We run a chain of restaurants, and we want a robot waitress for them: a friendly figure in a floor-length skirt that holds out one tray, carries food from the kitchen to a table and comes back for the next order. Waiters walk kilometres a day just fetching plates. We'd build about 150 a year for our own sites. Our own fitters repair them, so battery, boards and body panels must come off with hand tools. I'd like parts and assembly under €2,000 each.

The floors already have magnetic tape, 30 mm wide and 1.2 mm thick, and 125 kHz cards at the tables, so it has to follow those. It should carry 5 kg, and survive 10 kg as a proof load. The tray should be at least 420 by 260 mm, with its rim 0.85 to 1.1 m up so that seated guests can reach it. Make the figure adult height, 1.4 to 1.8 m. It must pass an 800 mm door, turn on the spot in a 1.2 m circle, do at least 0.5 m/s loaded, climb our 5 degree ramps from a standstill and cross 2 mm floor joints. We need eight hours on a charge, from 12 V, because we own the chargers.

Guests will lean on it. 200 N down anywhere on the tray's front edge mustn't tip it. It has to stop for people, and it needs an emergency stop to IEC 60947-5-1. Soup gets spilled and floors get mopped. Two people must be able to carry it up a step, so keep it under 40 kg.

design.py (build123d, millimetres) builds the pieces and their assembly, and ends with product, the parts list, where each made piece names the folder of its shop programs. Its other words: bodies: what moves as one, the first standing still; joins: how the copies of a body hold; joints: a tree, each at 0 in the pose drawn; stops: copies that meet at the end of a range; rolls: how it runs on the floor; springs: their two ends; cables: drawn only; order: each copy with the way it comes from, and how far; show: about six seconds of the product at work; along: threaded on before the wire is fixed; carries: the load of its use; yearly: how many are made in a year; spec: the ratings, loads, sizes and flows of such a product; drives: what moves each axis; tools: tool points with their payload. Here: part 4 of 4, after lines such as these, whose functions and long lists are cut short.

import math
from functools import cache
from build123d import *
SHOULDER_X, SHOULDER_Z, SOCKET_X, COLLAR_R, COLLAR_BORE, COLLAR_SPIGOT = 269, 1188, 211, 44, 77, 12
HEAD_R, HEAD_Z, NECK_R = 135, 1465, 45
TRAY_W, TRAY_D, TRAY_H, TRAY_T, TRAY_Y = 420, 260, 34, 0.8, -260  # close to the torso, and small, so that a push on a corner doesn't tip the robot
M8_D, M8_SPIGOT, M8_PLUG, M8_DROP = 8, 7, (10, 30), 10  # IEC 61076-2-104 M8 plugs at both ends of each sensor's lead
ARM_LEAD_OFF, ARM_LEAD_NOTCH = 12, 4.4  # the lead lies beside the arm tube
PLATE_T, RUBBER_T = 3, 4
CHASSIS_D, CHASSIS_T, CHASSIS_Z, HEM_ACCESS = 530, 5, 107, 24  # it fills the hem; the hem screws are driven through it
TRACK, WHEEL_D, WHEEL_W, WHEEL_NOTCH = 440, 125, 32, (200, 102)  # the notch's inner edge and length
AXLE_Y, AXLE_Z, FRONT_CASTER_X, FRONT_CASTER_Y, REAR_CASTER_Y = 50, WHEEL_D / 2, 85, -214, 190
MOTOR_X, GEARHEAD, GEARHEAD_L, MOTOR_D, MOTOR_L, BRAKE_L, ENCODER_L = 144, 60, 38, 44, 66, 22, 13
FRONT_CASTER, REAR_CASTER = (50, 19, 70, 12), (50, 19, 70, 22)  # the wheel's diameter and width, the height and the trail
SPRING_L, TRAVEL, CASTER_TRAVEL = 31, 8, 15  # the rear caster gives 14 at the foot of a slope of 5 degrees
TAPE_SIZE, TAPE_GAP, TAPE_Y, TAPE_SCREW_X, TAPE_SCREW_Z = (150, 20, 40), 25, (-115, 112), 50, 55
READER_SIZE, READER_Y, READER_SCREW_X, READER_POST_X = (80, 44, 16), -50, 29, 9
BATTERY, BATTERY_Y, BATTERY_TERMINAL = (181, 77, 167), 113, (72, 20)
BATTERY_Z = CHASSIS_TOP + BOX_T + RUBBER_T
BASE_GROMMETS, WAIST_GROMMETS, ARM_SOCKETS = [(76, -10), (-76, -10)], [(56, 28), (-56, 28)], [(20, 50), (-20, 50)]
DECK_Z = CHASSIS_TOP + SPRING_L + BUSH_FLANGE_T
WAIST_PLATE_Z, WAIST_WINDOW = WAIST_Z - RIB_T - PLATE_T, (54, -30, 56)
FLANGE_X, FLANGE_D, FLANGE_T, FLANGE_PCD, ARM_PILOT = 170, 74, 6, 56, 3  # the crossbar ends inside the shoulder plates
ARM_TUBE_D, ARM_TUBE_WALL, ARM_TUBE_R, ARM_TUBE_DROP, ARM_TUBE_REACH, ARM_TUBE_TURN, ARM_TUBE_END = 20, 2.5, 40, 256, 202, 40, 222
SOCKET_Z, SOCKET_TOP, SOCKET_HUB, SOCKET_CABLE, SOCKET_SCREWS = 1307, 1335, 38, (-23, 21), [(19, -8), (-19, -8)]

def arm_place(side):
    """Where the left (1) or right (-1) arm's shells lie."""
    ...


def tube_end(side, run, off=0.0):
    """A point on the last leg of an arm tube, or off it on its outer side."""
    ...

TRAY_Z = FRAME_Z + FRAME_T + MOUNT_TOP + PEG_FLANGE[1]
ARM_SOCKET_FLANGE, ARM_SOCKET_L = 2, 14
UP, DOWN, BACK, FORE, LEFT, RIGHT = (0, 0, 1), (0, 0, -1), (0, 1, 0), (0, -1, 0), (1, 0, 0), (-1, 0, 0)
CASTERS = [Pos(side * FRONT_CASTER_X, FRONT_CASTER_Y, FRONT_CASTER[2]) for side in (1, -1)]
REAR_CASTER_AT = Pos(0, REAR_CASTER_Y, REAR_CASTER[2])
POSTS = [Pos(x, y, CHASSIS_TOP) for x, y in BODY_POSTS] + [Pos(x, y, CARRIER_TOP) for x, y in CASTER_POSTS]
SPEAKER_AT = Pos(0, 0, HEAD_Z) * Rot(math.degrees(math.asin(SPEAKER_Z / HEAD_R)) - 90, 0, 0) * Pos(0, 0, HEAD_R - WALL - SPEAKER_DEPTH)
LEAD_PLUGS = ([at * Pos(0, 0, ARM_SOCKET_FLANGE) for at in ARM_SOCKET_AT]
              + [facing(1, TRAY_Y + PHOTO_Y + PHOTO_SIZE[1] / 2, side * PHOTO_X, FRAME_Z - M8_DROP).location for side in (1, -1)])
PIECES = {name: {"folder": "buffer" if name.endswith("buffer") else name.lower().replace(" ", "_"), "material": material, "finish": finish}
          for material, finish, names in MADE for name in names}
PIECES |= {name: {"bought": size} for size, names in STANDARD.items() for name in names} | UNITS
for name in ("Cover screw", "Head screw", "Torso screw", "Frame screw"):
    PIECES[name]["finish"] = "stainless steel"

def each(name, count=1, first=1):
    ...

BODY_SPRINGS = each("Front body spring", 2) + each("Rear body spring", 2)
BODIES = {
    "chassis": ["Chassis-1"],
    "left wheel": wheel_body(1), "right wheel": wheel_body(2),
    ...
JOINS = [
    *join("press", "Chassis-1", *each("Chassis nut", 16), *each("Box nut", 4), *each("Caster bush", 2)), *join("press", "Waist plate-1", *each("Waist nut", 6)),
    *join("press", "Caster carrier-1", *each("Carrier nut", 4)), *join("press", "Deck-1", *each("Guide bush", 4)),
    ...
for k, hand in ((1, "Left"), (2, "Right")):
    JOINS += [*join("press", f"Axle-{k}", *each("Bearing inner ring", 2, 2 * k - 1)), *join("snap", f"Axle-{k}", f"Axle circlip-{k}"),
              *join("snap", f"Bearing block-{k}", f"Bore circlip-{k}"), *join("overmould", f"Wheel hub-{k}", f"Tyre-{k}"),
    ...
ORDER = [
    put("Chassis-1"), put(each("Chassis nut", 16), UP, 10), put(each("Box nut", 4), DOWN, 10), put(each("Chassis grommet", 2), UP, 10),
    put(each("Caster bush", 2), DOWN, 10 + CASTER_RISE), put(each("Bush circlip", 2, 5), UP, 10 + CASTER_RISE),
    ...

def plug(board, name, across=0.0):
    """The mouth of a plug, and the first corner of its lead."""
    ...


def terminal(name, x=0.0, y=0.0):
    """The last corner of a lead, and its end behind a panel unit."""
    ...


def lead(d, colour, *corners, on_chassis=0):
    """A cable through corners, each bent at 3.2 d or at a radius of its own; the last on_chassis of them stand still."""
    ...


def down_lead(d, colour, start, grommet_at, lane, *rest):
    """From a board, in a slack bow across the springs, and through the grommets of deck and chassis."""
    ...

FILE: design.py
def up_lead(d, colour, start, grommet_at, lane, *rest):
    """From a board up the column, and through a grommet of the waist plate."""
    x, y = grommet_at[0] + 4.5 * lane[0], grommet_at[1] + 4.5 * lane[1]
    return lead(d, colour, *start, (*start[1][:2], 720, 40), (x, y, 820, 40), (x, y, 950, 40), *rest)


def arm_leads(hand, side, k):
    """From the controller to a socket in the waist plate; and from there, with a plug at each end, beside the arm tube to the obstacle sensor."""
    start, (x, y) = plug("Controller board", f"{hand} photo"), ARM_SOCKETS[k]
    waist, sensor = (tuple((LEAD_PLUGS[n] * Pos(0, 0, M8_PLUG[1])).position) for n in (k, k + 2))
    off, clear_x = ARM_LEAD_OFF + 1, FLANGE_X + 2 * FLANGE_T + 6
    in_arm = [(-off, 0, 0), (-off, 0, -ARM_TUBE_DROP - off), (120, side * off, -ARM_TUBE_DROP - off)]
    under_tube = [(80, 0), (144, 0), (168, 16)]  # past the hand it dips under the tube, and meets the sensor from behind
    return [lead(3, "grey", *start, (*start[1][:2], 720, 40), (x, y, 820, 40), (x, y, WAIST_PLATE_Z + PLATE_T - ARM_SOCKET_L)),
            lead(3, "black", waist, (x, y, 990, 40), (side * clear_x, off, SHOULDER_Z - 58), (side * clear_x, off, SHOULDER_Z),
                 *((*(arm_place(side) * Pos(spot)).position, 25) for spot in in_arm), (*tube_end(side, 0, off), 25),
                 *(tuple(tube_end(side, run, ARM_LEAD_OFF) - Vector(0, 0, dip)) for run, dip in under_tube),
                 (sensor[0], sensor[1] + 24, sensor[2]), sensor)]


def pole(side, y=0.0):
    """The last corner of a lead, and its end on the battery's plus (1) or minus (-1)."""
    return [(side * BATTERY_TERMINAL[0], BATTERY_Y + BATTERY_TERMINAL[1] + y, BATTERY_Z + BATTERY[2] + rise) for rise in (35, -2)]


def wiring():
    driver, controller = "Driver board", "Controller board"
    (base_left, base_right), (waist_left, waist_right) = BASE_GROMMETS, WAIST_GROMMETS
    tape_top, neck_x, neck_y = TAPE_GAP + TAPE_SIZE[2], *SOCKET_CABLE
    front_y, rear_y = (y + math.copysign(TAPE_SIZE[1] / 2, y) for y in TAPE_Y)
    reader_z, eyes = TAPE_GAP + READER_SIZE[2] / 2, plug("Eye board", "eyes")
    plus, minus = plug(driver, "supply", -2), plug(driver, "supply", 2)
    return [
        lead(3, "red", *terminal("Fuse holder", 0, 3)[::-1], (72, 205, 318), *pole(1), on_chassis=2),
        lead(3, "red", *terminal("Fuse holder", -3, -2)[::-1], *terminal("Main switch", 4, -2)),
        lead(3, "red", *terminal("Main switch", -4, 2)[::-1], (115, 190, 260, 30), (115, 62, 350, 30), (*plus[1][:2], 400, 30), *plus[::-1]),
        lead(3, "black", *minus, (*minus[1][:2], 385, 30), (-40, 70, 345, 30), *pole(-1, -2), on_chassis=2),
        lead(3, "red", *terminal("Fuse holder", 3, -2)[::-1], *terminal("Charge socket", -3, -2)),
        lead(3, "black", *terminal("Charge socket", 3, 2)[::-1], (-72, 205, 318), *pole(-1, 2), on_chassis=2),
        lead(1.5, "grey", *plug(driver, "link"), *plug(controller, "link")[::-1]),
        *(down_lead(5, "black", plug(driver, f"{hand} motor"), at, (1, -1), AXLE_Z, (at[0] + side * 4.5, AXLE_Y - MOTOR_D / 2, AXLE_Z))
          for hand, side, at in (("left", 1, base_left), ("right", -1, base_right))),
        *(down_lead(4, "grey", plug(controller, f"{hand} encoder"), at, (-1, 1), 98, (side * 12, AXLE_Y, 98), (side * 12, AXLE_Y, AXLE_Z + MOTOR_D / 2 - 2))
          for hand, side, at in (("left", 1, base_left), ("right", -1, base_right))),
        down_lead(4, "grey", plug(controller, "front tape"), base_left, (-1, -1), 91, (69, front_y, 91), (69, front_y, tape_top)),
        down_lead(4, "grey", plug(controller, "rear tape"), base_right, (1, 1), 97, (-69, rear_y, 91), (-69, rear_y, tape_top)),
        down_lead(4, "grey", plug(controller, "reader"), base_right, (-1, -1), reader_z, (base_right[0], READER_Y, reader_z), (-READER_SIZE[0] / 2, READER_Y, reader_z)),
        lead(4, "grey", *plug(controller, "rear sonar"), (125, 54, 520, 30), (125, 54, 380, 30), (125, 180, 290, 30), *terminal("Rear sonar")),
        lead(4, "grey", *plug(controller, "sonar"), (108, 54, 661), (108, -110, 590, 40), *terminal("Sonar")),
        *arm_leads("left", 1, 0), *arm_leads("right", -1, 1),
        up_lead(4, "grey", plug(controller, "screen"), waist_left, (-1, -1), *terminal("Screen")),
        up_lead(4, "grey", plug(controller, "start"), waist_left, (-1, 1), *terminal("Start button")),
        up_lead(4, "yellow", plug(driver, "stop"), waist_left, (1, 1), *terminal("Stop button")),
        up_lead(4, "grey", plug(controller, "eyes"), waist_right, (1, -1), (neck_x - 2.5, neck_y, 1120, 40), (neck_x - 2.5, neck_y, 1440, 40),
                (0, 0, eyes[0][2] + 28, 20), (0, eyes[1][1], eyes[0][2] + 28), *eyes[::-1]),
        up_lead(4, "grey", plug(controller, "speaker"), waist_right, (1, 1), (neck_x + 2.5, neck_y + 1, 1120, 40), (neck_x + 2.5, neck_y + 1, 1425, 20),
                *(tuple((SPEAKER_AT * Pos(0, 0, -depth)).position) for depth in (55, 20))),
    ]


def post_spring(copy, post, low, high):
    x, y, z = post.position
    return {"copy": copy, "from": [low, [x, y, z]], "to": [high, [x, y, z + SPRING_L]]}


def caster_joints(name, on, at, size):
    x, y, top = at.position
    return [{"name": f"{name} swivel", "type": "hinge", "on": on, "moves": f"{name} fork", "at": [x, y, top - 7], "axis": UP},
            {"name": f"{name} roller", "type": "hinge", "on": f"{name} fork", "moves": f"{name} roller", "at": [x, y + size[3], size[0] / 2], "axis": LEFT}]


product = {
    "name": "Restaurant waitress robot",
    "yearly": 150,
    "pieces": PIECES,
    "bodies": BODIES,
    "joins": JOINS,
    "joints": [
        {"name": "left wheel", "type": "hinge", "on": "chassis", "moves": "left wheel", "at": [TRACK / 2, AXLE_Y, AXLE_Z], "axis": LEFT},
        {"name": "right wheel", "type": "hinge", "on": "chassis", "moves": "right wheel", "at": [-TRACK / 2, AXLE_Y, AXLE_Z], "axis": LEFT},
        {"name": "body springing", "type": "slide", "on": "chassis", "moves": "body", "at": [0, 0, DECK_Z], "axis": UP, "range": [-TRAVEL, 0]},
        {"name": "caster springing", "type": "slide", "on": "chassis", "moves": "rear carrier", "at": [0, REAR_CASTER_Y, CHASSIS_Z], "axis": UP, "range": [0, CASTER_TRAVEL]},
        *caster_joints("left", "chassis", CASTERS[0], FRONT_CASTER), *caster_joints("right", "chassis", CASTERS[1], FRONT_CASTER),
        *caster_joints("rear", "rear carrier", REAR_CASTER_AT, REAR_CASTER),
    ],
    "stops": [{"joint": "body springing", "at": 0, "between": ["Guide bush-1", "Upper buffer-1"]},
              {"joint": "body springing", "at": -TRAVEL, "between": ["Guide bush-1", "Lower buffer-1"]},
              {"joint": "caster springing", "at": 0, "between": ["Caster bush-1", "Upper buffer-5"]},
              {"joint": "caster springing", "at": CASTER_TRAVEL, "between": ["Caster bush-1", "Lower buffer-5"]}],
    "springs": [*(post_spring(copy, post, "chassis", "body") for copy, post in zip(BODY_SPRINGS, POSTS)),
                *(post_spring(copy, post, "rear carrier", "chassis") for copy, post in zip(each("Caster spring", 2), POSTS[4:]))],
    # 30 W at 3000 rpm is 0.095 N m; through 30:1 at 73% that is 2.1 N m at 100 rpm, or 0.65 m/s. The controller limits the current to 4.5 A, 2.7 N m.
    # With its payload the robot needs 0.7 N m a wheel to speed up at 0.28 m/s2, and 1.8 to do so up a slope of 5 degrees.
    # Without current each brake holds 1.8 N m at its wheel, where that slope asks 1.1.
    "drives": [{"joint": f"{hand} wheel", "by": [f"Gearmotor-{k}", f"Gearmotor shaft-{k}"], "rated": 2.1, "peak": 2.7, "speed": 600, "brake": True}
               for k, hand in ((1, "left"), (2, "right"))],
    "rolls": {"along": FORE, "wheels": [["left wheel", "Tyre-1"], ["right wheel", "Tyre-2"], ["left roller", "Caster wheel-1"], ["right roller", "Caster wheel-2"],
                                        ["rear roller", "Rear caster wheel-1"]]},
    "tools": [{"on": "Tray-1", "at": [0, TRAY_Y, TRAY_Z + TRAY_T], "payload_kg": 5}],
    "carries": [{"on": ["Tray-1"], "newtons": 49}],
    # The battery's circuit is laid in single cores, the link between the boards is a flat cable, and all others have a core for each pin in use.
    # Rails
    #   Battery, 12 V 20 Ah, 10 A peak: plus > 10 A fuse > main switch > driver J1, minus > driver J1, in 1.5 mm2. The charge socket joins behind the fuse.
    #     The controller reads its voltage, shows the charge on the screen, and refuses a run when it is low.
    #   Motor rail, 12 V 9 A peak: behind the driver's relay K1. R21 charges it first; the controller reads it, and closes K1 within 1 V of the battery.
    #   Logic rail, 12 V 1.2 A: driver F1 > relay and brakes, and link cable > controller J1. There U1 makes 5 V 1 A, and U4 makes 3.3 V for the radio.
    # Stop button, driver J5
    #   Its first contact feeds K1's coil, the precharge and both brakes, and the controller reads it. Its second enables the bridges' gates.
    #   Both also run through transistors that the controller holds on: the button, a lost tape or a timeout opens K1, floats the bridges and sets the brakes.
    # Drives
    #   Left motor and brake: bridge Q2 to Q5, driver J2. Right motor and brake: Q6 to Q9, driver J3. Q10 switches the brakes, 0.17 A each.
    #   3.5 A rated, 4.5 A peak, driving or braking: a shunt in each motor's lead and its amplifier give 0.25 V/A. A blocked wheel shows there, and stops the robot.
    #   Left and right encoder, 5 V: controller J2 and J6.
    # Sensors and controls, all on the controller
    #   Front and rear tape sensor, 12 V: J3 and J4. Card reader, 12 V: J5. Front and rear sonar, 5 V: J7 and J15.
    #   Screen, 12 V: J9. Start button and its lamp: J10. Eye board, 12 V switched: J11. Speaker, from the amplifier U3: J12.
    "cables": wiring(),
    "order": ORDER,
    "show": [{"move": {"roll": 500}, "seconds": 1.4},
             {"move": {"roll": 560, "body springing": -6, "caster springing": 10}, "seconds": 0.3},
             {"move": {"roll": 800, "body springing": 0, "caster springing": 0}, "seconds": 0.9},
             {"light": True, "seconds": 1},
             {"move": {"roll": 720, "left swivel": 180, "right swivel": -180, "rear swivel": -180}, "seconds": 0.9},
             {"move": {"roll": 0}, "seconds": 1.6}],
    "spec": {"grams": 32500, "size": [None, None, HEAD_Z + HEAD_R], "volts": 12, "watts": 30, "run_hours": 8,
             "loads": [{"on": "Tray-1", "newtons": 98, "way": DOWN, "at": [0, TRAY_Y, TRAY_Z + TRAY_T]}]},
}
